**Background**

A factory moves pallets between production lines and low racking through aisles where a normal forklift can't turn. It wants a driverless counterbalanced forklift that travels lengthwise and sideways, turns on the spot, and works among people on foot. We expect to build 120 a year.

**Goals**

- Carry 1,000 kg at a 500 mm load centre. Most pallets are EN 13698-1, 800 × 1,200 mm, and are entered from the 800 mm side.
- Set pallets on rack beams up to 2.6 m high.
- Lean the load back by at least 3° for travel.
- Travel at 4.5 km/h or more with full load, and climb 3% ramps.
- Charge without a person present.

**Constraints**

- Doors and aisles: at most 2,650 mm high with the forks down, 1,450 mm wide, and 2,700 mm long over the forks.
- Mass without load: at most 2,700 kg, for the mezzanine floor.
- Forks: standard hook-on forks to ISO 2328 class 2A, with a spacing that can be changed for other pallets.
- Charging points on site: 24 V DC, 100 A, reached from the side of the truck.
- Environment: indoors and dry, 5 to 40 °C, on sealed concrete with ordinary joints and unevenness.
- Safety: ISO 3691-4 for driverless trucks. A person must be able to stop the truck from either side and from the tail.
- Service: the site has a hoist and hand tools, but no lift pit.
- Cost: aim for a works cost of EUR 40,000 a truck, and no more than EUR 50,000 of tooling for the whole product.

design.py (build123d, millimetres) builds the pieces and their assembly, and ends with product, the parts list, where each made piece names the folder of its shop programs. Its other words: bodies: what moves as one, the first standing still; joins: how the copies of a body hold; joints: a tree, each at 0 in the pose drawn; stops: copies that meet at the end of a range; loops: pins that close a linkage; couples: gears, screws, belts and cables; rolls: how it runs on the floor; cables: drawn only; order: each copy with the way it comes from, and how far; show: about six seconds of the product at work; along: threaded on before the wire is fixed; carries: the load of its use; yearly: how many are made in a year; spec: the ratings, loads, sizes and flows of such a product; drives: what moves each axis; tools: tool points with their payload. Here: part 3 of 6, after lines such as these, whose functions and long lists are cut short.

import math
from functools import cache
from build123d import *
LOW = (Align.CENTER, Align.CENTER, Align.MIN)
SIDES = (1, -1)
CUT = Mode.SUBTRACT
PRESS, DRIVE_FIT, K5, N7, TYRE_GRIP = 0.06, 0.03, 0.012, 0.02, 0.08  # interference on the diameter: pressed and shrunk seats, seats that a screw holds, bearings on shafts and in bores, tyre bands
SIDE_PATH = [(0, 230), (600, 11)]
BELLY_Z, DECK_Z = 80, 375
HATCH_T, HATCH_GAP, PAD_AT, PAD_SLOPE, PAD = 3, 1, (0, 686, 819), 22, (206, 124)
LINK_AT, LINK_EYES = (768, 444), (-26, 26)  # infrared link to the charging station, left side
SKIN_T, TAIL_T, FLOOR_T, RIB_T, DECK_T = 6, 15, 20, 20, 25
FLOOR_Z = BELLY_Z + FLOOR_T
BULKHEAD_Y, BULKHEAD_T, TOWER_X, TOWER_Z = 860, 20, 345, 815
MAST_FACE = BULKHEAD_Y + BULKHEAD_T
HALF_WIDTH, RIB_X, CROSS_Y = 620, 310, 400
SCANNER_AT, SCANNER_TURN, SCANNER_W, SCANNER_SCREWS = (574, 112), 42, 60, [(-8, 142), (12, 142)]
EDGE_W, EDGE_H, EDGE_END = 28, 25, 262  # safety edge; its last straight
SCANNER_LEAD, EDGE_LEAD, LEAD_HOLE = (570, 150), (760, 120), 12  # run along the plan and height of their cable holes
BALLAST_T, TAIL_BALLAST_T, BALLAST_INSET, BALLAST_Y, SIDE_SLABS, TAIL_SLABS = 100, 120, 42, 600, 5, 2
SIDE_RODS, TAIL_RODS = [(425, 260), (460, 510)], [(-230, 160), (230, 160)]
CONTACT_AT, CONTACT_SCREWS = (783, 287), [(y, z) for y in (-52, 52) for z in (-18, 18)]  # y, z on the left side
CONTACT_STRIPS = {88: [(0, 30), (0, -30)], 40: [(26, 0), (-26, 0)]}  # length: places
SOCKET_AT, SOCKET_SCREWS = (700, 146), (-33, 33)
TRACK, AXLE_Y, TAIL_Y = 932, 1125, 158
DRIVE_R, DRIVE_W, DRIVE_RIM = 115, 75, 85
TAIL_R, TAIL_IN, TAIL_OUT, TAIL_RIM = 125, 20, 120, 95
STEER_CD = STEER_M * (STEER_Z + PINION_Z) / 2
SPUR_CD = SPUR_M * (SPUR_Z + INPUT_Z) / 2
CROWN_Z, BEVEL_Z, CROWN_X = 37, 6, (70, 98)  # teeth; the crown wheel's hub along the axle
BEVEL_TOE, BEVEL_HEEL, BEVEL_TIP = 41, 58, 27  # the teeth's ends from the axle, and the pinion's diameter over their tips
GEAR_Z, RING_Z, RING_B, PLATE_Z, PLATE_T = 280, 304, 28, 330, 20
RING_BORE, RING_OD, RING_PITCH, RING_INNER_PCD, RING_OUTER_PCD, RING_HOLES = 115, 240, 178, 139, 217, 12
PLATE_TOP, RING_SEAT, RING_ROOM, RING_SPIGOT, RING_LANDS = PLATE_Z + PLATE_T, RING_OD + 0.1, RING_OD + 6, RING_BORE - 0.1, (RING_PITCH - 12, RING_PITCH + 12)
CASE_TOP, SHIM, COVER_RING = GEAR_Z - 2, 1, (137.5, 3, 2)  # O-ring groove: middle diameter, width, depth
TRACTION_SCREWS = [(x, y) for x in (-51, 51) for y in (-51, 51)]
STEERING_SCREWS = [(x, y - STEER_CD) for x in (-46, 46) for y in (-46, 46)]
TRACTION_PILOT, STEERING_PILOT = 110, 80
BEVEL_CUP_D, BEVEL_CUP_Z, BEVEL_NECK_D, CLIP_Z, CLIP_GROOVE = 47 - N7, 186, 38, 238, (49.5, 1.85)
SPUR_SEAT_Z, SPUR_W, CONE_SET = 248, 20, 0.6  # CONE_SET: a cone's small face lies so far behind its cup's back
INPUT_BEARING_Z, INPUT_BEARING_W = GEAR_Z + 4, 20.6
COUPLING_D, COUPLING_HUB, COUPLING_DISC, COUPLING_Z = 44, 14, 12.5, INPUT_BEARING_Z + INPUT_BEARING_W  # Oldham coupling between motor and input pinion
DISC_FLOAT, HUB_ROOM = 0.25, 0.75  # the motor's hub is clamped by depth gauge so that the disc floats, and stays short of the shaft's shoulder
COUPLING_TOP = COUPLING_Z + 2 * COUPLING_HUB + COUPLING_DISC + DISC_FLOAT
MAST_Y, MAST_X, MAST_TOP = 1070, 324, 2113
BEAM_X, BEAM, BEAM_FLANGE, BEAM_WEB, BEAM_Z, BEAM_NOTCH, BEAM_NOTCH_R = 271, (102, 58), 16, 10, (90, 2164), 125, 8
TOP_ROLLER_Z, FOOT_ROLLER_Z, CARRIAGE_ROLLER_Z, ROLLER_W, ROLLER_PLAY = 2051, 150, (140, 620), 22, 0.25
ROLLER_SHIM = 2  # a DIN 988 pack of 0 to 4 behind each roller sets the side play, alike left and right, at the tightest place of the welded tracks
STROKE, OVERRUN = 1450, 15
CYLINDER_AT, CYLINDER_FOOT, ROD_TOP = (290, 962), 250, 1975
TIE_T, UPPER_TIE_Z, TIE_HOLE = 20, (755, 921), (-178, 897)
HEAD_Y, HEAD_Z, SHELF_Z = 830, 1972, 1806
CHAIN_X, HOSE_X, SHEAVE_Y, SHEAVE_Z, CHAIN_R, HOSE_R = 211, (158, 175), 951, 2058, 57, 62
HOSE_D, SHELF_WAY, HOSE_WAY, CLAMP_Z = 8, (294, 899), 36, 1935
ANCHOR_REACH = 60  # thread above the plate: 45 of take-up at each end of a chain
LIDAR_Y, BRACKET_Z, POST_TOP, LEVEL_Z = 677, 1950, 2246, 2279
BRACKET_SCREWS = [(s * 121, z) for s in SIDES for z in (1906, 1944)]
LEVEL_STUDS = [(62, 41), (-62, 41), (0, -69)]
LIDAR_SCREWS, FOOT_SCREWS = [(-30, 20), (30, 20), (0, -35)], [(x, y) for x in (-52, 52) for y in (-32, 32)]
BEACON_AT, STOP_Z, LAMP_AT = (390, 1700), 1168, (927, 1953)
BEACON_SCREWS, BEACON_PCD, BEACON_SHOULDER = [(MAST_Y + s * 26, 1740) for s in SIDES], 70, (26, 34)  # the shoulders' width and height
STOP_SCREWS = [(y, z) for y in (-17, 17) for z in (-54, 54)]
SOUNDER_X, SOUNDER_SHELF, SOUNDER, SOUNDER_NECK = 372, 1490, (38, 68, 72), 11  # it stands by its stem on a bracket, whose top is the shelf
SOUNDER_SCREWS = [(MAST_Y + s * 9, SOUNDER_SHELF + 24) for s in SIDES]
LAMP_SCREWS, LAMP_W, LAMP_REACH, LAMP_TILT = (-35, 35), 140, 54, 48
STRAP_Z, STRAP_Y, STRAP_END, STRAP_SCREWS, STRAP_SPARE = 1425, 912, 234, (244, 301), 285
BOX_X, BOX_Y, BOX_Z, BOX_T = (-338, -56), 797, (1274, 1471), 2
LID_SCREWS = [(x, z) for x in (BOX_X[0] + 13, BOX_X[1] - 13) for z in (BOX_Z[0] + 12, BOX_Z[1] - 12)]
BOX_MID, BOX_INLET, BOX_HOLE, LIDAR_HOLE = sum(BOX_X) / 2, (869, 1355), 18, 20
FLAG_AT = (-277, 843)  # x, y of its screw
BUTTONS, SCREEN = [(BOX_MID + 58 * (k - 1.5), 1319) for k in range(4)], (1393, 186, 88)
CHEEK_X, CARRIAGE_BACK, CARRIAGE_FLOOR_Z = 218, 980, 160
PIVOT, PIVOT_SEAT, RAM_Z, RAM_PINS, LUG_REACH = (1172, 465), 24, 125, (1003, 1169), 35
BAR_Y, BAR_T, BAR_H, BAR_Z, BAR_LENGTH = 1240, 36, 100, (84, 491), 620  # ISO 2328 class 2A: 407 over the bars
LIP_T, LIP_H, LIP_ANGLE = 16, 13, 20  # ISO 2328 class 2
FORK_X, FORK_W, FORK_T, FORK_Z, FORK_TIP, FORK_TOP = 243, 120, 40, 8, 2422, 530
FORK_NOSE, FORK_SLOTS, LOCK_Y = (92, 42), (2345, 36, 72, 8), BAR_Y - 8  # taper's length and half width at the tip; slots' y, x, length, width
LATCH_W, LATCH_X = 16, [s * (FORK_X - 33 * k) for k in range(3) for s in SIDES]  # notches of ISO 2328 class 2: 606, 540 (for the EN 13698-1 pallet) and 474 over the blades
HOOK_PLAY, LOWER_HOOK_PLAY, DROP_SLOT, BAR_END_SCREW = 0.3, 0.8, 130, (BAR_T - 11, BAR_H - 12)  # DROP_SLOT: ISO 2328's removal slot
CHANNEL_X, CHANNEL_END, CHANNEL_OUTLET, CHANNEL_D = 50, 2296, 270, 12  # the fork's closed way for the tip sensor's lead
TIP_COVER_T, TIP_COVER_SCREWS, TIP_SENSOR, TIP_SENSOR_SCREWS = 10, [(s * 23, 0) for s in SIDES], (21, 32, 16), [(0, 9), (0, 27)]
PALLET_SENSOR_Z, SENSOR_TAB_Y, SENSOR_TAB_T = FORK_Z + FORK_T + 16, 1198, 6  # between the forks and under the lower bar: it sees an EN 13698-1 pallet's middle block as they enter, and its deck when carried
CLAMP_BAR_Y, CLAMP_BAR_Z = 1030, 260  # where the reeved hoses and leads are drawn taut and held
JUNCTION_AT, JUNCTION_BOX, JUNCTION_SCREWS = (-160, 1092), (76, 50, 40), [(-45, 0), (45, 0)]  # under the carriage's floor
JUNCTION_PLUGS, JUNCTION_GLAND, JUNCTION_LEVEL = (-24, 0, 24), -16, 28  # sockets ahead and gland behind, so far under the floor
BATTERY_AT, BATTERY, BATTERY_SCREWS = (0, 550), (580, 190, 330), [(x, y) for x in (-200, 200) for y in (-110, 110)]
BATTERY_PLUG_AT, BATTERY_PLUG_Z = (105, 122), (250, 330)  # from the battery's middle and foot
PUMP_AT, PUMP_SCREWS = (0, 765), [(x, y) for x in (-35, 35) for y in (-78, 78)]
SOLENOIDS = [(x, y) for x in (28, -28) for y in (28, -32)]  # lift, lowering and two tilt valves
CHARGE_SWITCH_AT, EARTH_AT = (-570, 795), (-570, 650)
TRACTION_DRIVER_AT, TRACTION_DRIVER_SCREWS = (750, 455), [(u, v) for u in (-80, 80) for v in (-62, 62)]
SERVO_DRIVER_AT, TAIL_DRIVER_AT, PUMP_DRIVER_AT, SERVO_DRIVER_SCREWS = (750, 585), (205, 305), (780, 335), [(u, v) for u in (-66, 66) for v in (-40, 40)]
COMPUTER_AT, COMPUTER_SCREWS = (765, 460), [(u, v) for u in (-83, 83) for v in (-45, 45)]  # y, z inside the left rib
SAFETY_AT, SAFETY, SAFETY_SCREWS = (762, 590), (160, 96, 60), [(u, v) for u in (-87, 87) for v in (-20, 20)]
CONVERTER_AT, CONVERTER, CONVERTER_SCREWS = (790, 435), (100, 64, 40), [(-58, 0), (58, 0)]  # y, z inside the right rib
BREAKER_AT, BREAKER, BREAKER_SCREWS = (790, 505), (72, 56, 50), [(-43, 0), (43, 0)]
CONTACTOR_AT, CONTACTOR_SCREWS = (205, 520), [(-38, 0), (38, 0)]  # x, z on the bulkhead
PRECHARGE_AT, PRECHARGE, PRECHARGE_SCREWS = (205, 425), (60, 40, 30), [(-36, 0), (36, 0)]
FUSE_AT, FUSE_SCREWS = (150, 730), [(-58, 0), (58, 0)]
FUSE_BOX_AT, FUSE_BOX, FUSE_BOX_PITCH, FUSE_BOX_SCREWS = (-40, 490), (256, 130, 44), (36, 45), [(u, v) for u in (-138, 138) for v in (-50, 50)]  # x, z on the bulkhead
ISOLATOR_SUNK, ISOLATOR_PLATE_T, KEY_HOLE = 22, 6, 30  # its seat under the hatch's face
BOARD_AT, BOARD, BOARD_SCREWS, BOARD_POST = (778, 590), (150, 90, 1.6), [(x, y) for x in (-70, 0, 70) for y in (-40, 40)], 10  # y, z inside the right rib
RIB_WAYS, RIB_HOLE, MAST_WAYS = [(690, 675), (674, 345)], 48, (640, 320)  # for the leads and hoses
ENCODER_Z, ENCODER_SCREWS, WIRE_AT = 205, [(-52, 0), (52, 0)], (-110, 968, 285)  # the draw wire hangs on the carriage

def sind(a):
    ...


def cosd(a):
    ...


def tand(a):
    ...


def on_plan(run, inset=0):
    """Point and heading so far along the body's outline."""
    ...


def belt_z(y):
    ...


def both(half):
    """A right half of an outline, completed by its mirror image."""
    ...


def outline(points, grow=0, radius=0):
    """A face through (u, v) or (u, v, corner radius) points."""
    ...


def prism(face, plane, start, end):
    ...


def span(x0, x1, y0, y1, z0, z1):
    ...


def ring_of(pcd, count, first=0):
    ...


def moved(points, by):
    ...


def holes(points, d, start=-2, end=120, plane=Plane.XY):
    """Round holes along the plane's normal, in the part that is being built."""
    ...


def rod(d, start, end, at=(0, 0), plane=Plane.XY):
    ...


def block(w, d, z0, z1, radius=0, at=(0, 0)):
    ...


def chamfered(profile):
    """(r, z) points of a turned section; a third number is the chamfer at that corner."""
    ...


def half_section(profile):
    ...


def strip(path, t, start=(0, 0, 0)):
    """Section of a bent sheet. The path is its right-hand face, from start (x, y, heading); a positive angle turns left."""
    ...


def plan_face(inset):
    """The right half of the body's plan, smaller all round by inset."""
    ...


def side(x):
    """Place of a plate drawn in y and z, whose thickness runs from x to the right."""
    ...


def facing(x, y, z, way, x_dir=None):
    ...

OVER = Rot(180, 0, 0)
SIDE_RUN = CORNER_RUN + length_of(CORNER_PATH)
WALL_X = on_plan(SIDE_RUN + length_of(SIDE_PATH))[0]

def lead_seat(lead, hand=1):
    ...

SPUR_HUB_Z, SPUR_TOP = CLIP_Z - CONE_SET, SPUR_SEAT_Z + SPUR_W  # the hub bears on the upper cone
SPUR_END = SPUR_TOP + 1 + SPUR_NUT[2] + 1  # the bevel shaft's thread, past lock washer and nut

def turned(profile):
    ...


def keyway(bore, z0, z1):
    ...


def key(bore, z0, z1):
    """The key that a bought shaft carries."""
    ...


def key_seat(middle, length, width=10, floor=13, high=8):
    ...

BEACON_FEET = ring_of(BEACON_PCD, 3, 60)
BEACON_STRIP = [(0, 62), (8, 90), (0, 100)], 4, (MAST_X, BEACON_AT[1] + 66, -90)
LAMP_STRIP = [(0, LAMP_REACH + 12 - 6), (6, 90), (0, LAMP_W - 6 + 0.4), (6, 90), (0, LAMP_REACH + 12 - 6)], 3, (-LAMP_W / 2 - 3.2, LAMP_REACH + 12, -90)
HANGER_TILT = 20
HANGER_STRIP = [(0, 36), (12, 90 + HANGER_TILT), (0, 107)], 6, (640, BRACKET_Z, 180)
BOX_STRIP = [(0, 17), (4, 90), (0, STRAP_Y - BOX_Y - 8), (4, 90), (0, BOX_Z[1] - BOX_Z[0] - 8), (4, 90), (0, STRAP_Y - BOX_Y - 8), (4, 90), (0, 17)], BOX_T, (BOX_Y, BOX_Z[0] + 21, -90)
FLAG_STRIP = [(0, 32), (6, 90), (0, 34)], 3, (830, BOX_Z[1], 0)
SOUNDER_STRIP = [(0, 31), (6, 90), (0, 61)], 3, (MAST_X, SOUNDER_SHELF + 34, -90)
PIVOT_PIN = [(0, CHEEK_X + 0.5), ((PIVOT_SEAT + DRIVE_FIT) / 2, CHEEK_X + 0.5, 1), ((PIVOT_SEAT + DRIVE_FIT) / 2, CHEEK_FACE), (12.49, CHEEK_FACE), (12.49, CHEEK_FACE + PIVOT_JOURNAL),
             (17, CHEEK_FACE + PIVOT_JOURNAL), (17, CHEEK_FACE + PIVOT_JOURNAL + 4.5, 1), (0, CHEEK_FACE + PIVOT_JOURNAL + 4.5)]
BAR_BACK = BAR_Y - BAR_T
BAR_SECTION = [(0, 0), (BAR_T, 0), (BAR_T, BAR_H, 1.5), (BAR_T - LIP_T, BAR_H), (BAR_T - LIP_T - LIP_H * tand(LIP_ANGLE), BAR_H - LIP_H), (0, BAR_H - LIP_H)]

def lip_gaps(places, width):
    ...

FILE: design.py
def make_lower_fork_bar():
    with BuildPart() as bar:
        extrude(outline(chamfered(BAR_SECTION)), BAR_LENGTH / 2, both=True)
        add(lip_gaps([0], DROP_SLOT), mode=CUT)
    return bar.part


def make_sensor_tab():
    with BuildPart() as tab:
        extrude(outline(both([(17, PALLET_SENSOR_Z - 17, 10), (30, RAM_Z - 22)])), SENSOR_TAB_T)
        holes([(0, PALLET_SENSOR_Z)], 18.5)
    return tab.part


def make_pivot_pin():
    with BuildPart() as pin:
        revolve(half_section(PIVOT_PIN), Axis.Z)
        holes([(0, 0)], 8, CHEEK_X - 1, CHEEK_X + 22)
    return pin.part


def make_tip_cover():
    _, slot_x, slot_length, slot_width = FORK_SLOTS
    with BuildPart() as cover:
        add(block(2 * slot_x - slot_width, slot_length - 1, 0, TIP_COVER_T, 1))
        holes(TIP_COVER_SCREWS, 5, -1, 8)
        holes(TIP_SENSOR_SCREWS, 3, -1, 6)
    return cover.part


# ---- On the mast ----
def make_bracket_back():
    with BuildPart() as plate:
        extrude(outline(both([(136, 1890, 8), (136, BRACKET_Z + 8, 8)])), 6)
        holes(BRACKET_SCREWS, 9)
    return plate.part


def make_bracket_top():
    with BuildPart() as plate:
        extrude(outline(both([(45, 598, 15), (95, 660, 20), (95, HEAD_Y - 6)])), 6)
        holes([(0, LIDAR_Y)], LIDAR_HOLE)
        holes(moved(FOOT_SCREWS, (0, LIDAR_Y)), 6)
    return plate.part


def make_bracket_side():
    with BuildPart() as plate:
        extrude(outline([(HEAD_Y - 6, 1892), (751, 1887, 10), (667, BRACKET_Z - 6), (667, BRACKET_Z), (HEAD_Y - 6, BRACKET_Z)]), 6)
    return plate.part


def hanger_face():
    """The back of the hanger's sloping leg; x across, y up the leg."""
    (_, flat), (radius, turn), _ = HANGER_STRIP[0]
    y, z = HANGER_STRIP[2][0] - flat - radius * sind(turn), BRACKET_Z - radius * (1 - cosd(turn))
    return Plane((0, y, z), x_dir=(1, 0, 0), z_dir=(0, -cosd(HANGER_TILT), -sind(HANGER_TILT)))


TAIL_LAMP = hanger_face().location * Pos(0, -91, 0)


def make_lamp_hanger():
    leg = Plane(side(0).inverse() * hanger_face().location)
    with BuildPart() as hanger:
        extrude(strip(*HANGER_STRIP), 46, both=True)
        holes([(0, -43)], 50, -8, 2, leg)
        holes([(u, -91) for u in LAMP_SCREWS], 6, -8, 2, leg)
    return hanger.part


def make_lamp_yoke():
    with BuildPart() as yoke:
        extrude(strip(*LAMP_STRIP), 13, both=True)
        holes([(u, 0) for u in LAMP_SCREWS], 6.6, -5, 2, Plane.XZ)
        holes([(LAMP_REACH, 0)], 6.6, -90, 90, Plane.YZ)
    return yoke.part


def make_post_foot():
    with BuildPart() as foot:
        Cylinder(75, 6, align=LOW)
        holes([(0, 0)], LIDAR_HOLE)
        holes(FOOT_SCREWS, 6.6)
    return foot.part


def make_lidar_post():
    with BuildPart() as post:
        with BuildSketch():
            RectangleRounded(50, 50, 5)
            RectangleRounded(44, 44, 2, mode=CUT)
        extrude(amount=POST_TOP - BRACKET_Z - 12)
    return post.part


def level_face():
    return outline([(x * 1.36, y * 1.36) for x, y in LEVEL_STUDS], radius=12)


def make_post_top():
    with BuildPart() as plate:
        extrude(level_face(), 5)
        holes([(0, 0)], LIDAR_HOLE)
        holes(LEVEL_STUDS, 6)
    return plate.part


def make_levelling_plate():
    with BuildPart() as plate:
        extrude(level_face(), 5)
        holes([(0, 0)], LIDAR_HOLE)
        holes(LEVEL_STUDS, 6.6)
        holes(LIDAR_SCREWS, 5.5)
    return plate.part


def make_beacon_bracket():
    (x, z), (narrow, high), top = BEACON_AT, BEACON_SHOULDER, BEACON_STRIP[2][1]
    with BuildPart() as bracket:
        extrude(strip(*BEACON_STRIP), 46, both=True)
        add(prism(outline([(MAST_X - 1, -46), (x + 46, -46, 45), (x + 46, 46, 45), (MAST_X - 1, 46)]), Plane.XZ, -1800, -1600), mode=Mode.INTERSECT)
        add([prism(outline([(top - high, s * 46), (top, s * 46), (top, s * (46 - narrow))]), Plane.YZ, MAST_X - 1, MAST_X + 6) for s in SIDES], mode=CUT)
        holes([(h, y - MAST_Y) for y, h in BEACON_SCREWS], 6.6, MAST_X - 1, MAST_X + 6, Plane.YZ)
        holes(moved(BEACON_FEET, (x, 0)), 5.5, -z - 1, 6 - z, Plane.XZ)
        holes([(x, 0)], 12, -z - 1, 6 - z, Plane.XZ)
    return bracket.part


def make_sounder_bracket():
    with BuildPart() as bracket:
        extrude(strip(*SOUNDER_STRIP), 17, both=True)
        fillet(bracket.edges().filter_by(Axis.Y).group_by(Axis.X)[-1], 16)
        fillet(bracket.edges().filter_by(Axis.X).group_by(Axis.Y)[-1], 4)
        holes([(z, y - MAST_Y) for y, z in SOUNDER_SCREWS], 4.5, MAST_X - 1, MAST_X + 4, Plane.YZ)
        holes([(SOUNDER_X, 0)], 12.5, -SOUNDER_SHELF - 1, 4 - SOUNDER_SHELF, Plane.XZ)
    return bracket.part


STOP_BOX_DEEP = 54


def make_stop_box():
    hood = lambda wall: outline([(-42 + wall, -wall), (42 - wall, -wall), (42 - wall, 12 - wall / 2), (20 - wall / 2, STOP_BOX_DEEP - wall), (wall / 2 - 20, STOP_BOX_DEEP - wall), (wall - 42, 12 - wall / 2)])
    with BuildPart() as box:
        add(block(56, 128, 0, 3, 6))
        add(prism(hood(0), Plane.YZ, -28, 28))
        add(prism(hood(3), Plane.YZ, -25, 25), mode=CUT)
        holes([(0, 0)], 22.5)
        holes(STOP_SCREWS, 4.5, -1, 4)
        holes([(0, 10)], 9, -30, 30, Plane.YZ)
    return box.part


def make_box_shell():
    with BuildPart() as shell:
        extrude(strip(*BOX_STRIP).moved(Pos(0, 0, BOX_X[0] + BOX_T)), BOX_X[1] - BOX_X[0] - 2 * BOX_T)
        holes([(z, x) for x, z in LID_SCREWS], 5.4, BOX_Y - 1, BOX_Y + 3, Plane.YZ)
        holes([(STRAP_Z + 18, -x) for x in STRAP_SCREWS], 5.5, STRAP_Y - 3, STRAP_Y + 1, Plane.YZ)
        holes([FLAG_AT[::-1]], 5.4, -BOX_Z[1] - 1, BOX_T + 1 - BOX_Z[1], Plane.XZ)
    return shell.part


def make_box_end():
    with BuildPart() as end:
        extrude(outline([(y, z) for y, z in ((BOX_Y, BOX_Z[0]), (STRAP_Y, BOX_Z[0]), (STRAP_Y, BOX_Z[1]), (BOX_Y, BOX_Z[1]))], radius=4), BOX_T)
    return end.part


def make_box_inlet_end():
    with BuildPart() as end:
        add(make_box_end())
        holes([BOX_INLET], BOX_HOLE)
    return end.part


def make_box_lid():
    z, w, h = SCREEN
    with BuildPart() as lid:
        add(block(BOX_X[1] - BOX_X[0], BOX_Z[1] - BOX_Z[0], 0, 3, 4, (BOX_MID, sum(BOX_Z) / 2)))
        add(block(w - 16, h - 14, -1, 4, 3, (BOX_MID, z)), mode=CUT)
        holes(BUTTONS, 22.5)
        holes(LID_SCREWS, 4.5)
    return lid.part


def make_box_flag():
    with BuildPart() as flag:
        extrude(strip(*FLAG_STRIP), 15, both=True)
        holes([(FLAG_AT[1], 0)], 4.5, -BOX_Z[1] - 4, 1 - BOX_Z[1], Plane.XZ)
    return flag.part


# ---- Bought parts, to their outside sizes ----
HEADS = {3: (5.5, 2.5), 4: (7, 3), 5: (8.5, 4), 6: (10, 5), 8: (13, 6), 10: (16, 8), 12: (18, 10), 16: (24, 14)}  # ISO 4762: head and key
BUTTON_HEADS = {4: (7.6, 2.2, 2.5), 5: (9.5, 2.75, 3), 6: (10.5, 3.3, 4)}  # ISO 7380: head, height and key
NUTS = {4: (7, 3.2), 6: (10, 5.2), 12: (18, 10.8), 16: (24, 14.8), 20: (30, 18)}  # ISO 4032: flats and height
BEARINGS = {"6207": (35, 72, 17), "3205": (25, 52, INPUT_BEARING_W), "3206": (30, 62, 23.8), "32005": (25, 47, 15), "33206": (30, 62, 25), "33208": (40, 80, 32)}


def hexagon(flats, z0, z1):
    return prism(outline(ring_of(flats / cosd(30), 6)), Plane.XY, z0, z1)


@cache
def cap_screw(d, length):
    with BuildPart() as screw:
        revolve(half_section([(0, -length), (d / 2, -length), (d / 2, 0), (HEADS[d][0] / 2, 0), (HEADS[d][0] / 2, d, d / 10), (0, d)]), Axis.Z)
        add(hexagon(HEADS[d][1], d / 2, d), mode=CUT)
    return screw.part


@cache
def button_screw(d, length):
    head, high, flats = BUTTON_HEADS[d]
    with BuildPart() as screw:
        revolve(half_section([(0, -length), (d / 2, -length), (d / 2, 0), (head / 2, 0), (head / 2, high / 4), (head * 0.42, high * 0.7), (head * 0.26, high), (0, high)]), Axis.Z)
        add(hexagon(flats, high * 0.4, high), mode=CUT)
    return screw.part


def make_hood_screw():
    with BuildPart() as screw:
        revolve(half_section([(0, -16), (2.5, -16), (2.5, -3.1), (5.6, 0), (0, 0)]), Axis.Z)
        add(hexagon(3, -2, 0), mode=CUT)
    return screw.part


def nut(d):
    with BuildPart() as piece:
        add(hexagon(NUTS[d][0], 0, NUTS[d][1]))
        holes([(0, 0)], d)
    return piece.part


def washer(bore, outside, t):
    with BuildPart() as piece:
        Cylinder(outside / 2, t, align=LOW)
        holes([(0, 0)], bore)
    return piece.part


def round_bar(d, start, end):
    with BuildPart() as piece:
        add(rod(d, start, end))
    return piece.part


def standoff(flats, d, length, stud):
    with BuildPart() as piece:
        add(hexagon(flats, 0, length))
        add(rod(d, -stud, 0))
        holes([(0, 0)], d, length - 2.5 * d, length + 1)
    return piece.part


def ball_ring(bore, outside, width, inner):
    r, h = (bore + outside) / 4 + (0 if inner else 0.06), min(outside - bore, 2 * width) / 10
    track = [(r, 0), (r, width / 2 - h), (r + h, width / 2), (r, width / 2 + h), (r, width)]
    rim = bore / 2 if inner else outside / 2
    return turned([(rim, 0, 0.6), *track, (rim, width, 0.6)])


def taper_ring(bore, outside, width, inner):
    """Cup (its back on z = 0) or cone (its back on z = width) of a taper roller bearing."""
    track = lambda z: outside / 2 - 1.5 - (0.78 * width - z) * 0.25
    if inner:
        return turned([(bore / 2, CONE_SET, 0.5), (track(CONE_SET) - 0.06, CONE_SET), (track(0.78 * width) - 0.06, 0.78 * width), (bore / 2 + 5, width), (bore / 2, width, 0.6)])
    return turned([(track(0), 0), (outside / 2, 0, 0.6), (outside / 2, 0.78 * width), (track(0.78 * width), 0.78 * width)])


def make_slewing_outer_ring():
    with BuildPart() as ring:
        add(ball_ring(RING_BORE, RING_OD, RING_B, False))
        holes(ring_of(RING_OUTER_PCD, RING_HOLES), 9)
        holes(ring_of(RING_OUTER_PCD, RING_HOLES), 14, RING_B - 8.6)
    return ring.part


def make_slewing_inner_ring():
    with BuildPart() as ring:
        add(ball_ring(RING_BORE, RING_OD, RING_B, True))
        holes(ring_of(RING_INNER_PCD, RING_HOLES), 8)
    return ring.part


def tyre(seat, radius, z0, z1):
    rim = seat - TYRE_GRIP / 2
    with BuildPart() as piece:
        revolve(Plane.XZ * outline([(rim, z0), (radius, z0 + 3, 8), (radius, z1 - 3, 8), (rim, z1)]), Axis.Z)
    return piece.part


def make_bevel_pinion():
    seat, shoulder = 12.5 + K5 / 2, BEVEL_CUP_Z + CONE_SET  # both cones go on from above; the spur wheel's nut draws them against this shoulder
    with BuildPart() as shaft:
        revolve(half_section([(0, DRIVE_R + BEVEL_TOE), (BEVEL_TIP / 2 * BEVEL_TOE / BEVEL_HEEL, DRIVE_R + BEVEL_TOE), (BEVEL_TIP / 2, DRIVE_R + BEVEL_HEEL), (15, shoulder - 6), (15, shoulder), (seat, shoulder),
                              (seat, SPUR_HUB_Z - 0.5, 0.5), (9.98, SPUR_HUB_Z - 0.5), (9.98, SPUR_TOP - 3), (9.2, SPUR_TOP - 3), (9.2, SPUR_TOP - 1), (10, SPUR_TOP - 1), (10, SPUR_END, 0.7), (0, SPUR_END)]), Axis.Z)
        add(key(20, SPUR_HUB_Z + 2, SPUR_TOP - 4))
    return shaft.part


def make_crown_wheel():
    (front, back), cone = CROWN_X, lambda r: SPUR_CD + BEVEL_TIP / 2 * r / BEVEL_HEEL + 0.4
    with BuildPart() as wheel:
        revolve(half_section([(18, front, 0.5), (28, front), (28, cone(BEVEL_TOE)), (BEVEL_TOE, cone(BEVEL_TOE)), (BEVEL_HEEL, cone(BEVEL_HEEL)), (BEVEL_HEEL, back - 2), (26, back - 2), (24, back), (18, back, 0.5)]), Axis.Z)
        add(keyway(36, front, back), mode=CUT)
    return wheel.part


def axle_key(middle, length, width=10, floor=13, high=8):
    with BuildPart() as piece:
        add(key_seat(middle, length - 0.1, width - 0.04, floor, high))
    return piece.part


def make_coupling_hub():
    with BuildPart() as hub:
        revolve(half_section([(9.5, 0, 0.5), (16, 0), (16, 1), (COUPLING_D / 2, 1), (COUPLING_D / 2, COUPLING_HUB + 5, 1), (9.5, COUPLING_HUB + 5)]), Axis.Z)
        add([span(x, x + 20, -25, 25, COUPLING_HUB, COUPLING_HUB + 6) for x in (5, -25)], mode=CUT)
        add(keyway(19, 0, COUPLING_HUB), mode=CUT)
    return hub.part


def make_coupling_disc():
    with BuildPart() as disc:
        add(washer(20, COUPLING_D, COUPLING_DISC))
        add([span(-5.02, 5.02, -25, 25, 0, 5.3), span(-25, 25, -5.02, 5.02, COUPLING_DISC - 5.3, COUPLING_DISC)], mode=CUT)
    return disc.part


def make_breather():
    with BuildPart() as breather:
        revolve(half_section([(0, -8), (5, -8), (5, 9), (6.5, 9), (6.5, 15, 1.5), (0, 15)]), Axis.Z)
        add(hexagon(13, 3, 8))
    return breather.part


def circlip(groove, width, t):
    with BuildPart() as clip:
        add(washer(groove - 2 * width, groove - 0.05, t))
        add(span(0, groove, -4, 4, -1, t + 1), mode=CUT)
    return clip.part


def make_traction_stator():
    with BuildPart() as motor:
        add(block(130, 130, 0, 12, 10))
        add(rod(TRACTION_PILOT - 0.04, -5, 0))
        add(prism(outline(ring_of(140, 8, 22.5), radius=4), Plane.XY, 12, 200) - [rod(20, 12, 200, p) for p in TRACTION_SCREWS])
        add(span(-30, 30, -84, -60, 135, 190))  # power plug
        holes(TRACTION_SCREWS, 9, -1, 13)
        holes([(0, 0)], 60, -6, -1)
        holes([(0, 0)], 25.1, -6, 201)
        holes([(0, 0)], 66, 30, 170)
    return motor.part


def make_traction_rotor():
    end = COUPLING_TOP + HUB_ROOM - COUPLING_HUB - PLATE_TOP
    with BuildPart() as rotor:
        revolve(half_section([(0, end), (9.49, end, 0.5), (9.49, end + COUPLING_HUB), (12.5, end + COUPLING_HUB), (12.5, 31), (32.5, 31), (32.5, 169), (12.5, 169), (12.5, 200), (9.5, 200), (9.5, 262), (0, 262)]), Axis.Z)
        add(key(19, end + 1, end + COUPLING_HUB - 1))
    return rotor.part


def make_traction_brake():
    with BuildPart() as brake:
        revolve(half_section([(9.6, 200), (51.5, 200), (51.5, 206), (44, 206), (44, 213), (51.5, 213), (51.5, 243, 2), (9.6, 243)]), Axis.Z)
    return brake.part


def make_traction_encoder():
    with BuildPart() as encoder:
        revolve(half_section([(9.6, 243), (29, 243), (29, 272, 2), (0, 272), (0, 263), (9.6, 263)]), Axis.Z)
    return encoder.part


def make_steering_gearbox():
    with BuildPart() as box:
        add(block(115, 115, 0, 12, 8))
        add(rod(STEERING_PILOT - 0.04, -30, 0))
        add(rod(108, 12, 95))
        add(block(80, 80, 95, 110, 6))
        holes(moved(STEERING_SCREWS, (0, STEER_CD)), 9, -1, 13)
        holes([(0, 0)], 35.1, -31, 40)
        holes([(0, 0)], 70.1, 10, 40)
    return box.part


def make_steering_motor():
    with BuildPart() as motor:
        add(block(80, 80, 110, 235, 12))
        add(rod(66, 235, 265))  # multi-turn absolute encoder
        add(span(-18, 18, -56, -40, 195, 230))
    return motor.part


def make_steering_shaft():
    with BuildPart() as shaft:
        z = GEAR_Z - PLATE_TOP
        revolve(half_section([(0, z + 1), (12.48, z + 1, 0.5), (12.48, z + 25), (17.5, z + 25), (17.5, 10.05), (35, 10.05), (35, 39.95), (0, 39.95)]), Axis.Z)
        add(key(25, z + 3, z + 23))
        holes([(0, 0)], 8, z, z + 22)
    return shaft.part


def mast_roller(d, nose):
    """Combined bearing: a radial roller, and the thrust roller in its end."""
    return turned([(15, 0, 0.5), (d / 2, 0, 1.5), (d / 2, ROLLER_W, 1.5), (12, ROLLER_W), (10, ROLLER_W + nose), (0, ROLLER_W + nose), (0, ROLLER_W - 2.5), (15, ROLLER_W - 2.5)])


def make_lift_barrel():  # 40 bore
    top = 60 + 30 + STROKE
    with BuildPart() as barrel:
        revolve(half_section([(4, -46), (10, -46), (10, 0), (25, 0), (25, top + 60, 2), (15.05, top + 60), (15.05, top), (20, top), (20, 60), (4, 60)]), Axis.Z)
    return barrel.part


def make_lift_rod():
    top = ROD_TOP - CYLINDER_FOOT
    with BuildPart() as piece:
        revolve(half_section([(0, 60), (19.95, 60), (19.95, 90), (15, 90), (15, top, 1), (6, top), (6, top - 28), (0, top - 28)]), Axis.Z)
    return piece.part


def make_tilt_barrel():  # 50 bore; z from its pin toward the rod
    with BuildPart() as barrel:
        revolve(half_section([(0, 24), (30, 24, 2), (30, 118, 2), (12.55, 118), (12.55, 100), (25, 100), (25, 38), (0, 38)]), Axis.Z)
        add(prism(outline([(-20, 25), (-20, -20, 19), (20, -20, 19), (20, 25)]), Plane.YZ, -14.7, 14.7))
        add(span(24, 56, -18, 18, 34, 108))  # load-holding valve
        holes([(0, 0)], 20.1, -20, 20, Plane.YZ)
    return barrel.part


def make_tilt_rod():
    reach = RAM_PINS[1] - RAM_PINS[0]
    with BuildPart() as piece:
        revolve(half_section([(0, 52), (24.95, 52), (24.95, 72), (12.5, 72), (12.5, reach - 14), (0, reach - 14)]), Axis.Z)
        add(rod(40, -14.7, 14.7, (0, reach), Plane.YZ))
        holes([(0, reach)], 20.1, -20, 20, Plane.YZ)
    return piece.part


def make_ram_bolt():
    with BuildPart() as bolt:
        revolve(half_section([(0, -82), (8, -82), (8, -60), (9.98, -60), (9.98, 0), (15, 0), (15, 14, 1), (0, 14)]), Axis.Z)
        add(hexagon(10, 7, 14), mode=CUT)
    return bolt.part


def make_ram_nut():
    with BuildPart() as piece:
        add(nut(16))
        add(Pos(0, 0, NUTS[16][1]) * washer(16, 22, 4.8))
    return piece.part


def fork_profile():
    """Blade, shank and both hooks, in y and z."""
    face, top, (low, high) = BAR_Y + FORK_T, FORK_Z + FORK_T, BAR_Z
    lip, slope = BAR_Y - LIP_T - HOOK_PLAY, (LIP_H - 2) * tand(LIP_ANGLE)
    return [(BAR_Y, FORK_Z, 14), (FORK_TIP, FORK_Z), (FORK_TIP, top), (face, top, 22), (face, FORK_TOP, 15), (BAR_BACK, FORK_TOP, 10), (BAR_BACK, high - LIP_H + 2), (lip - slope, high - LIP_H + 2), (lip, high), (BAR_Y, high),
            (BAR_Y, low - LOWER_HOOK_PLAY), (lip - LOWER_HOOK_PLAY, low - LOWER_HOOK_PLAY), (lip - slope - LOWER_HOOK_PLAY, low + LIP_H - 3), (BAR_BACK, low + LIP_H - 3), (BAR_BACK, low - 26, 8), (BAR_Y, low - 26)]


def fork_channel():
    """Corners of the closed way from the back of the shank, round the heel and along the blade to the pocket in the tip."""
    y, z = BAR_Y + FORK_T / 2, FORK_Z + FORK_T / 2
    return [(CHANNEL_X, BAR_Y - 4, CHANNEL_OUTLET), (CHANNEL_X, y, CHANNEL_OUTLET), (CHANNEL_X, y, z), (CHANNEL_X, CHANNEL_END, z), (0, CHANNEL_END, z), (0, CHANNEL_END + 24, z)]


def make_fork():
    (taper, tip), (slot_y, slot_x, slot_length, slot_width) = FORK_NOSE, FORK_SLOTS
    middle, seat = FORK_Z + FORK_T / 2, FORK_Z + FORK_T - TIP_COVER_T
    with BuildPart() as fork:
        add(prism(outline(fork_profile()), Plane.YZ, -FORK_W / 2, FORK_W / 2))
        add(prism(outline(both([(FORK_W / 2, BAR_BACK), (FORK_W / 2, FORK_TIP - taper), (tip, FORK_TIP, 10)])), Plane.XY, 0, FORK_TOP), mode=Mode.INTERSECT)
        add([block(slot_width, slot_length, 0, 60, slot_width / 2 - 0.01, (s * slot_x, slot_y)) for s in SIDES], mode=CUT)
        add([block(2 * slot_x, slot_length, seat, 60, at=(0, slot_y)), block(30, slot_length - 6, FORK_Z + 4, 60, 4, (0, slot_y + 3))], mode=CUT)
        holes([(0, seat - TIP_SENSOR[2] / 2)], 14, -FORK_TIP - 1, -slot_y, Plane.XZ)
        holes(moved(TIP_COVER_SCREWS, (0, slot_y)), 5.5)
        holes(moved(TIP_COVER_SCREWS, (0, slot_y)), 10, 0, FORK_Z + 5)
        with BuildLine():
            way = FilletPolyline(*fork_channel(), radius=16)
        with BuildSketch(Plane(fork_channel()[0], z_dir=(0, 1, 0))):
            Circle(CHANNEL_D / 2)
        sweep(path=way, mode=CUT)
        add(span(FORK_W / 2 - 0.5, FORK_W, BAR_Y + FORK_T, CHANNEL_END, middle - 5, middle + 5), mode=CUT)  # the welded strip that closes it, and its end plug
        holes([(CHANNEL_END, middle)], CHANNEL_D, FORK_W / 2 - 3, FORK_W, Plane.YZ)
        holes([(0, LOCK_Y)], 20, BAR_Z[1] + 6, FORK_TOP)
        holes([(0, LOCK_Y)], LATCH_W - 0.5, BAR_Z[1], FORK_TOP)
    return fork.part


def make_fork_latch():
    """z = 0 is the fork's top; the pin stands in a notch of the bar."""
    pin, sleeve = BAR_Z[1] - LIP_H + 2 - FORK_TOP, BAR_Z[1] + 10 - FORK_TOP
    with BuildPart() as latch:
        revolve(half_section([(0, pin), (LATCH_W / 2 - 0.5, pin, 1), (LATCH_W / 2 - 0.5, sleeve), (10, sleeve), (10, 12), (16, 16), (16, 28, 3), (0, 28)]), Axis.Z)
        add(hexagon(24, 0, 8))
    return latch.part


def make_tip_sensor():
    w, d, h = TIP_SENSOR
    with BuildPart() as sensor:
        add(block(w, d, -h, 0, 2, (0, d / 2 + 2)))
        add(rod(8, -2, 8, (0, -h / 2), Plane.XZ))  # M8 plug
        holes(TIP_SENSOR_SCREWS, 3.2, -h, 0)
    return sensor.part


def make_pallet_sensor():
    with BuildPart() as sensor:
        revolve(half_section([(0, -68), (6, -68), (6, -58), (9, -58), (9, -2), (0, -2)]), Axis.Z)
        add([span(x, x + 2, -9, 9, -58, -50) for x in (8, -10)], mode=CUT)  # spanner flats
    return sensor.part


def make_junction_box():
    w, d, h = JUNCTION_BOX
    with BuildPart() as box:  # it hangs on its flange, so its y points to the tail
        add(housing(w, d, h, (w + 26, d), JUNCTION_SCREWS, 4.5))
        add([rod(15, d / 2, d / 2 + 12, (x, JUNCTION_LEVEL), Plane.XZ) for x in JUNCTION_PLUGS])
        add(rod(19, -d / 2 - 16, -d / 2, (JUNCTION_GLAND, JUNCTION_LEVEL), Plane.XZ))
    return box.part


def make_clinch_nut():
    return turned([(2, -0.9), (2.7, -0.9), (2.7, 0), (3.95, 0), (3.95, 2), (2, 2)])


def make_cover_seal():
    with BuildPart() as ring:
        Torus(COVER_RING[0] / 2, 1.25)
    return ring.part


def twin_clamp(bore):  # DIN 3015-3, size 1D: both halves, cover plate and nut as one
    with BuildPart() as clamp:
        add(block(36, 30, 0, 30, 2))
        holes([(s * 10, 13.5) for s in SIDES], bore + 0.2, -20, 20, Plane.XZ)
        holes([(0, 0)], 6.6, -1, 22)
        holes([(0, 0)], 6, 21, 31)
    return clamp.part


def make_rib_bush():
    r = RIB_HOLE / 2
    return turned([(r - 2, -RIB_T), (r + 0.04, -RIB_T, 0.5), (r + 0.04, 0), (r + 3, 0), (r + 3, 2, 1), (r - 2, 2)])


def make_chain_anchor():
    """Threaded anchor with the chain's end links; z = 0 is the plate's top."""
    with BuildPart() as anchor:
        add(rod(16, -45, ANCHOR_REACH))
        add(span(-13.5, 13.5, -11, 11, ANCHOR_REACH, ANCHOR_REACH + 28))
        for x in (-13.5, -4.5, 1.5, 10.5):
            add(prism(outline(both([(9, ANCHOR_REACH + 12), (9, ANCHOR_REACH + 68)]), radius=8.5), Plane.YZ, x, x + 3))
        add([rod(8, -15, 15, (0, ANCHOR_REACH + z), Plane.YZ) for z in (21, 40, 59)])
    return anchor.part


def housing(w, d, h, foot, screws, hole, radius=4):
    """A unit's case on its mounting flange."""
    with BuildPart() as case:
        add(block(*foot, 0, 4, 3))
        add(block(w, d, 4, h, radius))
        holes(screws, hole, -1, 4)
    return case.part


def make_battery():
    w, d, h = BATTERY
    with BuildPart() as pack:
        add(block(w, d, 0, h, 6))
        add(block(w - 120, d + 56, 0, 5, 6))
        add(block(96, 54, BATTERY_PLUG_Z[0] - 70, BATTERY_PLUG_Z[0], at=BATTERY_PLUG_AT))  # socket
        add(block(80.4, 38.4, BATTERY_PLUG_Z[0] - 40, BATTERY_PLUG_Z[0], 4, BATTERY_PLUG_AT), mode=CUT)
        add(block(40, 24, h, h + 14, 3, (0, 70)))  # CAN plug of the management system
        add([span(s * 120 - 6, s * 120 + 6, -55, 55, h, h + 34) - span(-200, 200, -43, 43, h, h + 22) for s in SIDES])  # handles
        holes(BATTERY_SCREWS, 9, -1, 6)
    return pack.part


def make_battery_plug():
    (x, y), (seat, top) = BATTERY_PLUG_AT, BATTERY_PLUG_Z
    with BuildPart() as plug:
        add(block(80, 38, seat - 38, seat, 4, (x, y)))
        add(block(90, 46, seat, top, 6, (x, y)))
        add(span(x - 35, x + 35, y + 23, y + 53, top - 16, top - 4) - span(x - 27, x + 27, y + 23, y + 45, seat, top))  # handle
    return plug.part


def make_fuse_box():
    w, d, h = FUSE_BOX
    with BuildPart() as box:
        add(housing(w, d, h, (w + 40, d), FUSE_BOX_SCREWS, 6.6))
        with GridLocations(*FUSE_BOX_PITCH, 7, 3):
            add(rod(14, h, h + 12))  # studs: switched plus above, live plus in the middle, minus below
    return box.part


def make_pressure_sensor():
    with BuildPart() as sensor:
        revolve(half_section([(0, -12), (6, -12), (6, 0), (9.5, 0), (9.5, 70, 1), (6, 70), (6, 80), (0, 80)]), Axis.Z)
        add(hexagon(22, 0, 10))
    return sensor.part

def make_valve_block():
    with BuildPart() as piece:
        add(block(110, 176, 0, 8, 6))
        add(block(110, 124, 8, 160))
        add([rod(36, 160, 225, p) for p in SOLENOIDS])
        add(Pos(0, -62, 110) * Rot(90, 0, 0) * hexagon(22, 0, 20))  # relief valve
        holes([(0, 0)], 12, 145, 160)  # gauge port of the lift line
        holes(PUMP_SCREWS, 9, -1, 9)
    return piece.part


def make_pump_motor():
    with BuildPart() as motor:
        add(rod(128, 55, 250, (0, 88), Plane.YZ))
        add([rod(14, 148, 172, (200, y)) for y in (-20, 20)])
    return motor.part


def make_oil_tank():
    with BuildPart() as tank:
        add(prism(outline([(-62, 20), (62, 20), (62, 270), (-62, 270)], radius=20), Plane.YZ, -275, -55))
        add(rod(44, 268, 295, (-200, 0)))  # filler and breather
    return tank.part


def driver(w, d, h, screws, hole):
    with BuildPart() as piece:
        add(housing(w - 34, d - 6, h, (w, d), screws, hole))
        add(block(w / 3, 16, h, h + 12, 2, (0, d / 2 - 18)))  # signal plug
        add([rod(12, h, h + 12, (x * (w - 60) / 4, 18 - d / 2)) for x in range(-2, 3)])  # B+, U, V, W, B-
    return piece.part


def make_computer():
    with BuildPart() as piece:
        add(housing(150, 120, 44, (180, 110), COMPUTER_SCREWS, 4.5))
        add([span(x - 2, x + 2, -56, 34, 44, 56) for x in range(-66, 67, 12)])
        add(block(132, 14, 44, 56, 2, (0, 49)))  # sockets
    return piece.part


def make_safety_controller():
    w, d, h = SAFETY
    with BuildPart() as piece:
        add(housing(w, d, h, (w + 26, d), SAFETY_SCREWS, 4.5))
        add([block(w - 8, 14, h, h + 8, 1, (0, s * (d / 2 - 14))) for s in SIDES])  # plug-in terminals
    return piece.part


def flanged(size, screws):
    w, d, h = size
    return housing(w, d, h, (w + 28, d), screws, 4.5)


def make_contactor():
    with BuildPart() as piece:
        add(housing(56, 50, 70, (92, 40), CONTACTOR_SCREWS, 4.5, 10))
        add([rod(12, 70, 90, (x, 0)) for x in (-16, 16)])
    return piece.part


def make_fuse():
    with BuildPart() as piece:
        add(housing(96, 34, 24, (130, 34), FUSE_SCREWS, 4.5))
        add([rod(12, 24, 42, (x, 0)) for x in (-31, 31)])
    return piece.part


def make_io_board():
    with BuildPart() as board:
        add(block(*BOARD[:2], 0, BOARD[2]))
        holes(BOARD_SCREWS, 3.2)
    return board.part


def make_contact_block():
    with BuildPart() as piece:
        add(block(128, 88, 0, 12, 3))
        add(block(54, 44, -22, 0, 6))
        add([block(length, 18, 10, 13, 2, at) for length, points in CONTACT_STRIPS.items() for at in points], mode=CUT)
        holes(CONTACT_SCREWS, 5.5)
        holes(CONTACT_SCREWS, 10, 6)
    return piece.part


def contact_strip(length):
    with BuildPart() as piece:
        add(block(length, 18, 10, 15, 2))
        holes([(k * (length / 2 - 9), 0) for k in ((-1, 0, 1) if length > 60 else SIDES)], 6, 14, 16)  # screws
    return piece.part


def make_mains_inlet():
    with BuildPart() as piece:
        add(block(84, 40, 0, 5, 19))
        add(rod(27, -30, 0))
        add(block(52, 30, 3, 6, 14), mode=CUT)
        holes([(u, 0) for u in SOCKET_SCREWS], 4.5)
    return piece.part


def make_infrared_link():
    with BuildPart() as piece:
        add(block(66, 40, 0.05, 10, 3))
        add(rod(22, -14, 1))
        holes([(u, 0) for u in LINK_EYES], 8, 8)
    return piece.part


def make_safety_edge():
    path = [(0, SIDE_PATH[0][1] - 4), SIDE_PATH[1], (0, EDGE_END)]
    with BuildPart() as edge:
        extrude(strip([(r + EDGE_W + 0.1 if r else 0, a) for r, a in path], EDGE_W, on_plan(SIDE_RUN + 4, -EDGE_W - 0.1)), EDGE_H)
        fillet([e for e in edge.edges() if e.length > 50 and plan_face(-EDGE_W + 2).distance_to(Vector((e @ 0.5).X, (e @ 0.5).Y)) > 1], 10)
    return edge.part


def grommet(hole, t, wall=2):
    """Pushed in along -z, until its barb springs out behind the plate."""
    r, inside = hole / 2, -t - 0.1
    return turned([(r - wall, inside - 3), (r - 0.5, inside - 3), (r + 0.6, inside - 1), (r + 0.6, inside), (r - 0.05, inside), (r - 0.05, 0.1), (r + 2.5, 0.1), (r + 2.5, 2.1, 1), (r - wall, 2.1)])


def make_scanner_body():
    with BuildPart() as piece:
        add(block(SCANNER_W, SCANNER_W, 130, 168, 6))
        add([rod(d, SCANNER_W / 2, SCANNER_W / 2 + 0.8, (x, 147), Plane.XZ) for x, d in ((-10, 8), (3, 4), (14, 4))])  # button and two lamps
        for s in SIDES:
            holes(SCANNER_SCREWS, 4, *sorted((s * 22, s * 31)), Plane.YZ)
    return piece.part


def make_scanner_window():
    return turned([(0, 92), (20, 92, 2), (27, 130), (0, 130)])


def make_lidar_base():
    with BuildPart() as piece:
        add(block(100, 108, 0, 18, 22))
        add(rod(15, -16, 0))  # M12 plug
        holes(LIDAR_SCREWS, 5, -1, 10)
    return piece.part


def make_lidar_body():
    with BuildPart() as piece:
        add(block(100, 108, 18, 38, 22))
        add(block(88, 94, 38, 52, 22))
        chamfer(piece.edges().group_by(Axis.Z)[-1], 3)
    return piece.part


def make_lidar_window():
    return turned([(0, 52), (35, 52), (30, 94), (0, 94)])


def make_lidar_cap():
    return turned([(0, 94), (41, 94, 1), (41, 99), (30, 104), (0, 106)])


def make_beacon_base():
    with BuildPart() as piece:
        revolve(half_section([(0, -12), (5, -12), (5, 0), (42, 0), (42, 24), (45, 24), (45, 36), (0, 36)]), Axis.Z)
        holes(BEACON_FEET, 5, -1, 15)
    return piece.part


def make_beacon_lens():
    return turned([(0, 36), *[(40 - k * 0.2 - k % 2, 36 + 6 * k) for k in range(15)], (33, 126), (0, 127)])


def make_projector():
    """z is the beam; it swings about x."""
    with BuildPart() as lamp:
        add(block(LAMP_W, 58, -6, 34, 7))
        add([prism(outline([(-29, -5), (-16, -34), (16, -34), (29, -5)]), Plane.YZ, x - 2, x + 2) for x in range(-60, 61, 12)])
        add(block(LAMP_W - 16, 24, -26, -5))
        add(block(LAMP_W - 14, 44, 30, 35, 4), mode=CUT)
        for s in SIDES:
            holes([(0, 6)], 6, *sorted((s * (LAMP_W / 2 - 14), s * LAMP_W)), Plane.YZ)
    return lamp.part


def make_projector_lens():
    with BuildPart() as lens:
        add(block(LAMP_W - 14.2, 43.8, 30, 31.5, 4))
        add([Solid.make_cone(19, 12, 2, Plane((x, 0, 31.5))) for x in (-30, 30)])
    return lens.part


def make_sounder():
    """z = 0 is the shelf, x looks out; the lead enters by the hollow stem."""
    deep, wide, high = SOUNDER
    front = Plane.YZ.offset(deep / 2).shift_origin((deep / 2, 0, SOUNDER_NECK + high / 2))
    with BuildPart() as piece:
        add(span(-deep / 2, deep / 2, -wide / 2, wide / 2, SOUNDER_NECK, SOUNDER_NECK + high))
        fillet(piece.edges(), 4)
        for rise, size in ((0, (wide - 9, high - 9)), (5, (2, 2))):
            with BuildSketch(front.offset(rise)):
                Rectangle(*size)
        loft(ruled=True)
        add([rod(20, 0, SOUNDER_NECK), rod(12, -16, 0)])
    return piece.part


def make_stop_button():
    return turned([(0, -40), (10.5, -40), (10.5, -14), (11, -14), (11, 0), (14.5, 0), (14.5, 6), (10, 6), (10, 12), (20, 20), (20, 27, 2), (0, 29)])


def make_push_button():
    return turned([(0, -36), (10.5, -36), (10.5, -14), (11, -14), (11, 0), (15, 0), (15, 10, 1.5), (11.5, 10), (11.5, 12, 0.5), (0, 12)])


def make_key_switch():
    """The battery isolator; z = 0 is the hatch's face."""
    with BuildPart() as piece:
        add(block(56, 56, -ISOLATOR_SUNK - 50, -ISOLATOR_SUNK, 10))
        revolve(half_section([(0, -ISOLATOR_SUNK), (11, -ISOLATOR_SUNK), (11, 6, 1), (0, 6)]), Axis.Z)
        add([rod(14, -ISOLATOR_SUNK - 68, -ISOLATOR_SUNK - 50, (0, s * 15)) for s in SIDES])
        add(span(-6, 6, -1.5, 1.5, 0, 7), mode=CUT)
    return piece.part


def make_key_bezel():
    r, inside = KEY_HOLE / 2, -HATCH_T - 0.2
    return turned([(12.5, inside - 3), (r - 0.5, inside - 3), (r + 0.6, inside - 1), (r + 0.6, inside), (r - 0.05, inside), (r - 0.05, 0.1), (38, 0.1), (38, 5, 3), (29, 5, 1), (26, 2), (18, 2), (18, 6, 1), (12.5, 6)])


def panel_nut(flats, bore):
    with BuildPart() as piece:
        add(hexagon(flats, 0, 4))
        holes([(0, 0)], bore)
    return piece.part


def make_screen():
    z, w, h = SCREEN
    with BuildPart() as piece:
        add(block(w, h, 0, 4, 14))
        chamfer(piece.edges().group_by(Axis.Z)[-1], 2)
        add(block(w - 16.4, h - 14.4, -32, 0, 3))
        add(block(w - 14, h - 14, 3.4, 5, 8), mode=CUT)
    return piece.part


def make_screen_clamp():
    z, w, h = SCREEN
    with BuildPart() as piece:
        add(block(w, h, -7, -3, 4))
        add(block(w - 16.4, h - 14.4, -8, 0, 3), mode=CUT)
    return piece.part


def lock_nut(bore, outside, height, slot):
    with BuildPart() as piece:
        add(washer(bore, outside, height))
        add([span(outside / 2 - 2, outside, -slot / 2, slot / 2, -1, height + 1).rotate(Axis.Z, a) for a in range(0, 360, 90)], mode=CUT)
    return piece.part


# ---- Where things sit ----
def inside_rib(hand, at):
    """A place on a rib's inner face: z out of it, y up."""
    return facing(hand * RIB_X, *at, (-hand, 0, 0), (0, -hand, 0))


def on_bulkhead(at):
    return facing(at[0], BULKHEAD_Y, at[1], (0, -1, 0), (1, 0, 0))


FRONT = [Pos(TRACK / 2, AXLE_Y), Pos(-TRACK / 2, AXLE_Y) * Rot(0, 0, 180)]  # what steers: right, left
TAIL = Pos(0, TAIL_Y)
UNITS = [*FRONT, TAIL]
FRONT_PLATES = [Pos(s * TRACK / 2, AXLE_Y) for s in SIDES]  # what doesn't
PLATES = [*FRONT_PLATES, TAIL * Rot(0, 0, 180)]
PINION = Pos(0, -STEER_CD) * Rot(0, 0, 90)
BEVEL = Pos(SPUR_CD, 0)
TAIL_WHEELS = [TAIL * Pos(0, 0, TAIL_R) * Rot(0, s * 90, 0) for s in SIDES]
HANDS = [Location(), Pos(0, 2 * MAST_Y) * Rot(0, 0, 180)]  # the right upright's things, and the same on the left
SHEAVES = [Pos(0, SHEAVE_Y, SHEAVE_Z) * Rot(0, s * 90, 0) for s in SIDES]
CYLINDERS = [Pos(s * CYLINDER_AT[0], CYLINDER_AT[1]) for s in SIDES]
ANCHORS = [Pos(s * CHAIN_X, SHEAVE_Y + way * CHAIN_R, z) for way, z in ((-1, SHELF_Z + TIE_T), (1, CARRIAGE_FLOOR_Z + 20)) for s in SIDES]
FORKS = [Pos(s * FORK_X, 0) for s in SIDES]
RAM = facing(0, RAM_PINS[0], RAM_Z, (0, 1, 0), (1, 0, 0))
RAM_BOLTS = [facing(30, y, RAM_Z, (1, 0, 0)) for y in RAM_PINS]
LIDAR = Pos(0, LIDAR_Y)
LAMP_SEATS = [*[facing(s * (MAST_X + TIE_T), *LAMP_AT, (s, 0, 0), (0, s, 0)) for s in SIDES], TAIL_LAMP]  # z out, y up
LAMP_PIVOTS = [seat * Pos(0, 0, LAMP_REACH) for seat in LAMP_SEATS]
LAMPS = [at * Rot(tilt, 0, 0) * Pos(0, 0, -6) for at, tilt in zip(LAMP_PIVOTS, (LAMP_TILT, LAMP_TILT, LAMP_TILT - HANGER_TILT))]
LID = facing(0, BOX_Y - 3, 0, (0, -1, 0), (1, 0, 0))
TRACTION_DRIVERS = [facing(s * (RIB_X + RIB_T), *TRACTION_DRIVER_AT, (s, 0, 0), (0, s, 0)) for s in SIDES]
CONTACTS, INLET = (facing(-WALL_X, *at, (-1, 0, 0), (0, -1, 0)) for at in (CONTACT_AT, SOCKET_AT))
ENCODER = facing(WIRE_AT[0], MAST_FACE + TIE_T, ENCODER_Z, (0, 1, 0), (-1, 0, 0))
GROMMETS = [lead_seat(lead, s).location for lead in (SCANNER_LEAD, EDGE_LEAD) for s in SIDES]
SIDE_ROD_AT, SIDE_STACK, TAIL_STACK = both(SIDE_RODS), FLOOR_Z + SIDE_SLABS * BALLAST_T, DECK_Z + TAIL_SLABS * TAIL_BALLAST_T
SERVO_DRIVERS = [*[facing(s * (RIB_X + RIB_T), *SERVO_DRIVER_AT, (s, 0, 0), (0, s, 0)) for s in SIDES], Pos(*TAIL_DRIVER_AT, TAIL_STACK) * Rot(0, 0, 180), inside_rib(1, PUMP_DRIVER_AT)]
CHARGE_SWITCH = Pos(*CHARGE_SWITCH_AT, FLOOR_Z) * Rot(0, 0, 90)
HOSE_CLAMPS, LEAD_CLAMPS = ([facing(s * sum(HOSE_X) / 2, y, z, (0, -1, 0), (1, 0, 0)) for y, z in ((905, CLAMP_Z), (CLAMP_BAR_Y, CLAMP_BAR_Z))] for s in SIDES)  # at the mast's head, on the carriage
WIRE_SEAT = facing(WIRE_AT[0] + 1, *WIRE_AT[1:], (-1, 0, 0))
TIP_SEAT = Pos(0, FORK_SLOTS[0], FORK_Z + FORK_T - TIP_COVER_T)
PALLET_SENSOR = facing(0, SENSOR_TAB_Y + 8, PALLET_SENSOR_Z, (0, 1, 0), (1, 0, 0))
JUNCTION = Pos(*JUNCTION_AT, CARRIAGE_FLOOR_Z) * OVER
FUSE_BOX_SEAT, FUSE_SEAT, PRECHARGE_SEAT, CONTACTOR_SEAT = on_bulkhead(FUSE_BOX_AT), on_bulkhead(FUSE_AT), on_bulkhead(PRECHARGE_AT), on_bulkhead(CONTACTOR_AT) * Rot(0, 0, 90)
COMPUTER_SEAT, SAFETY_SEAT = inside_rib(-1, COMPUTER_AT), inside_rib(-1, SAFETY_AT)
CONVERTER_SEAT, BREAKER_SEAT, BOARD_SEAT = inside_rib(1, CONVERTER_AT), inside_rib(1, BREAKER_AT), inside_rib(1, BOARD_AT)
SCREWED_UNITS = ((COMPUTER_SEAT, COMPUTER_SCREWS), (SAFETY_SEAT, SAFETY_SCREWS), (CONVERTER_SEAT, CONVERTER_SCREWS), (BREAKER_SEAT, BREAKER_SCREWS), (CONTACTOR_SEAT, CONTACTOR_SCREWS),
                 (PRECHARGE_SEAT, PRECHARGE_SCREWS), (FUSE_SEAT, FUSE_SCREWS))


def on_uprights(z, x=MAST_X):
    """Places on both uprights' outer faces: z out, y up."""
    return [hand * facing(x, MAST_Y, z, (1, 0, 0), (0, 1, 0)) for hand in HANDS]


def inside_skin(run, hand):
    """A place on the skin's inner face, just under the hood: x inward, y up."""
    x, y, heading = on_plan(run, SKIN_T)
    way = Vector(-hand * sind(heading), cosd(heading))
    return facing(hand * x, y, belt_z(y) - 1, way.cross(Vector(0, 0, 1)), way) * Pos(0, 0, -SKIN_T / 2)


def inward(x, y, z):
    return [facing(s * x, y, z, (-s, 0, 0)) for s in SIDES]


def outward(x, y, z):
    return [facing(s * x, y, z, (s, 0, 0)) for s in SIDES]


CARRIAGE_ROLLERS = [at for z in CARRIAGE_ROLLER_Z for at in outward(BEAM_X - BEAM_WEB / 2 - 3 - ROLLER_W - ROLLER_SHIM, MAST_Y, z)]  # on the pins' shoulders
TOP_ROLLERS = inward(MAST_X - 21, MAST_Y, TOP_ROLLER_Z)
FOOT_ROLLERS = outward(BEAM_X + BEAM_WEB / 2 + 3, MAST_Y, FOOT_ROLLER_Z)
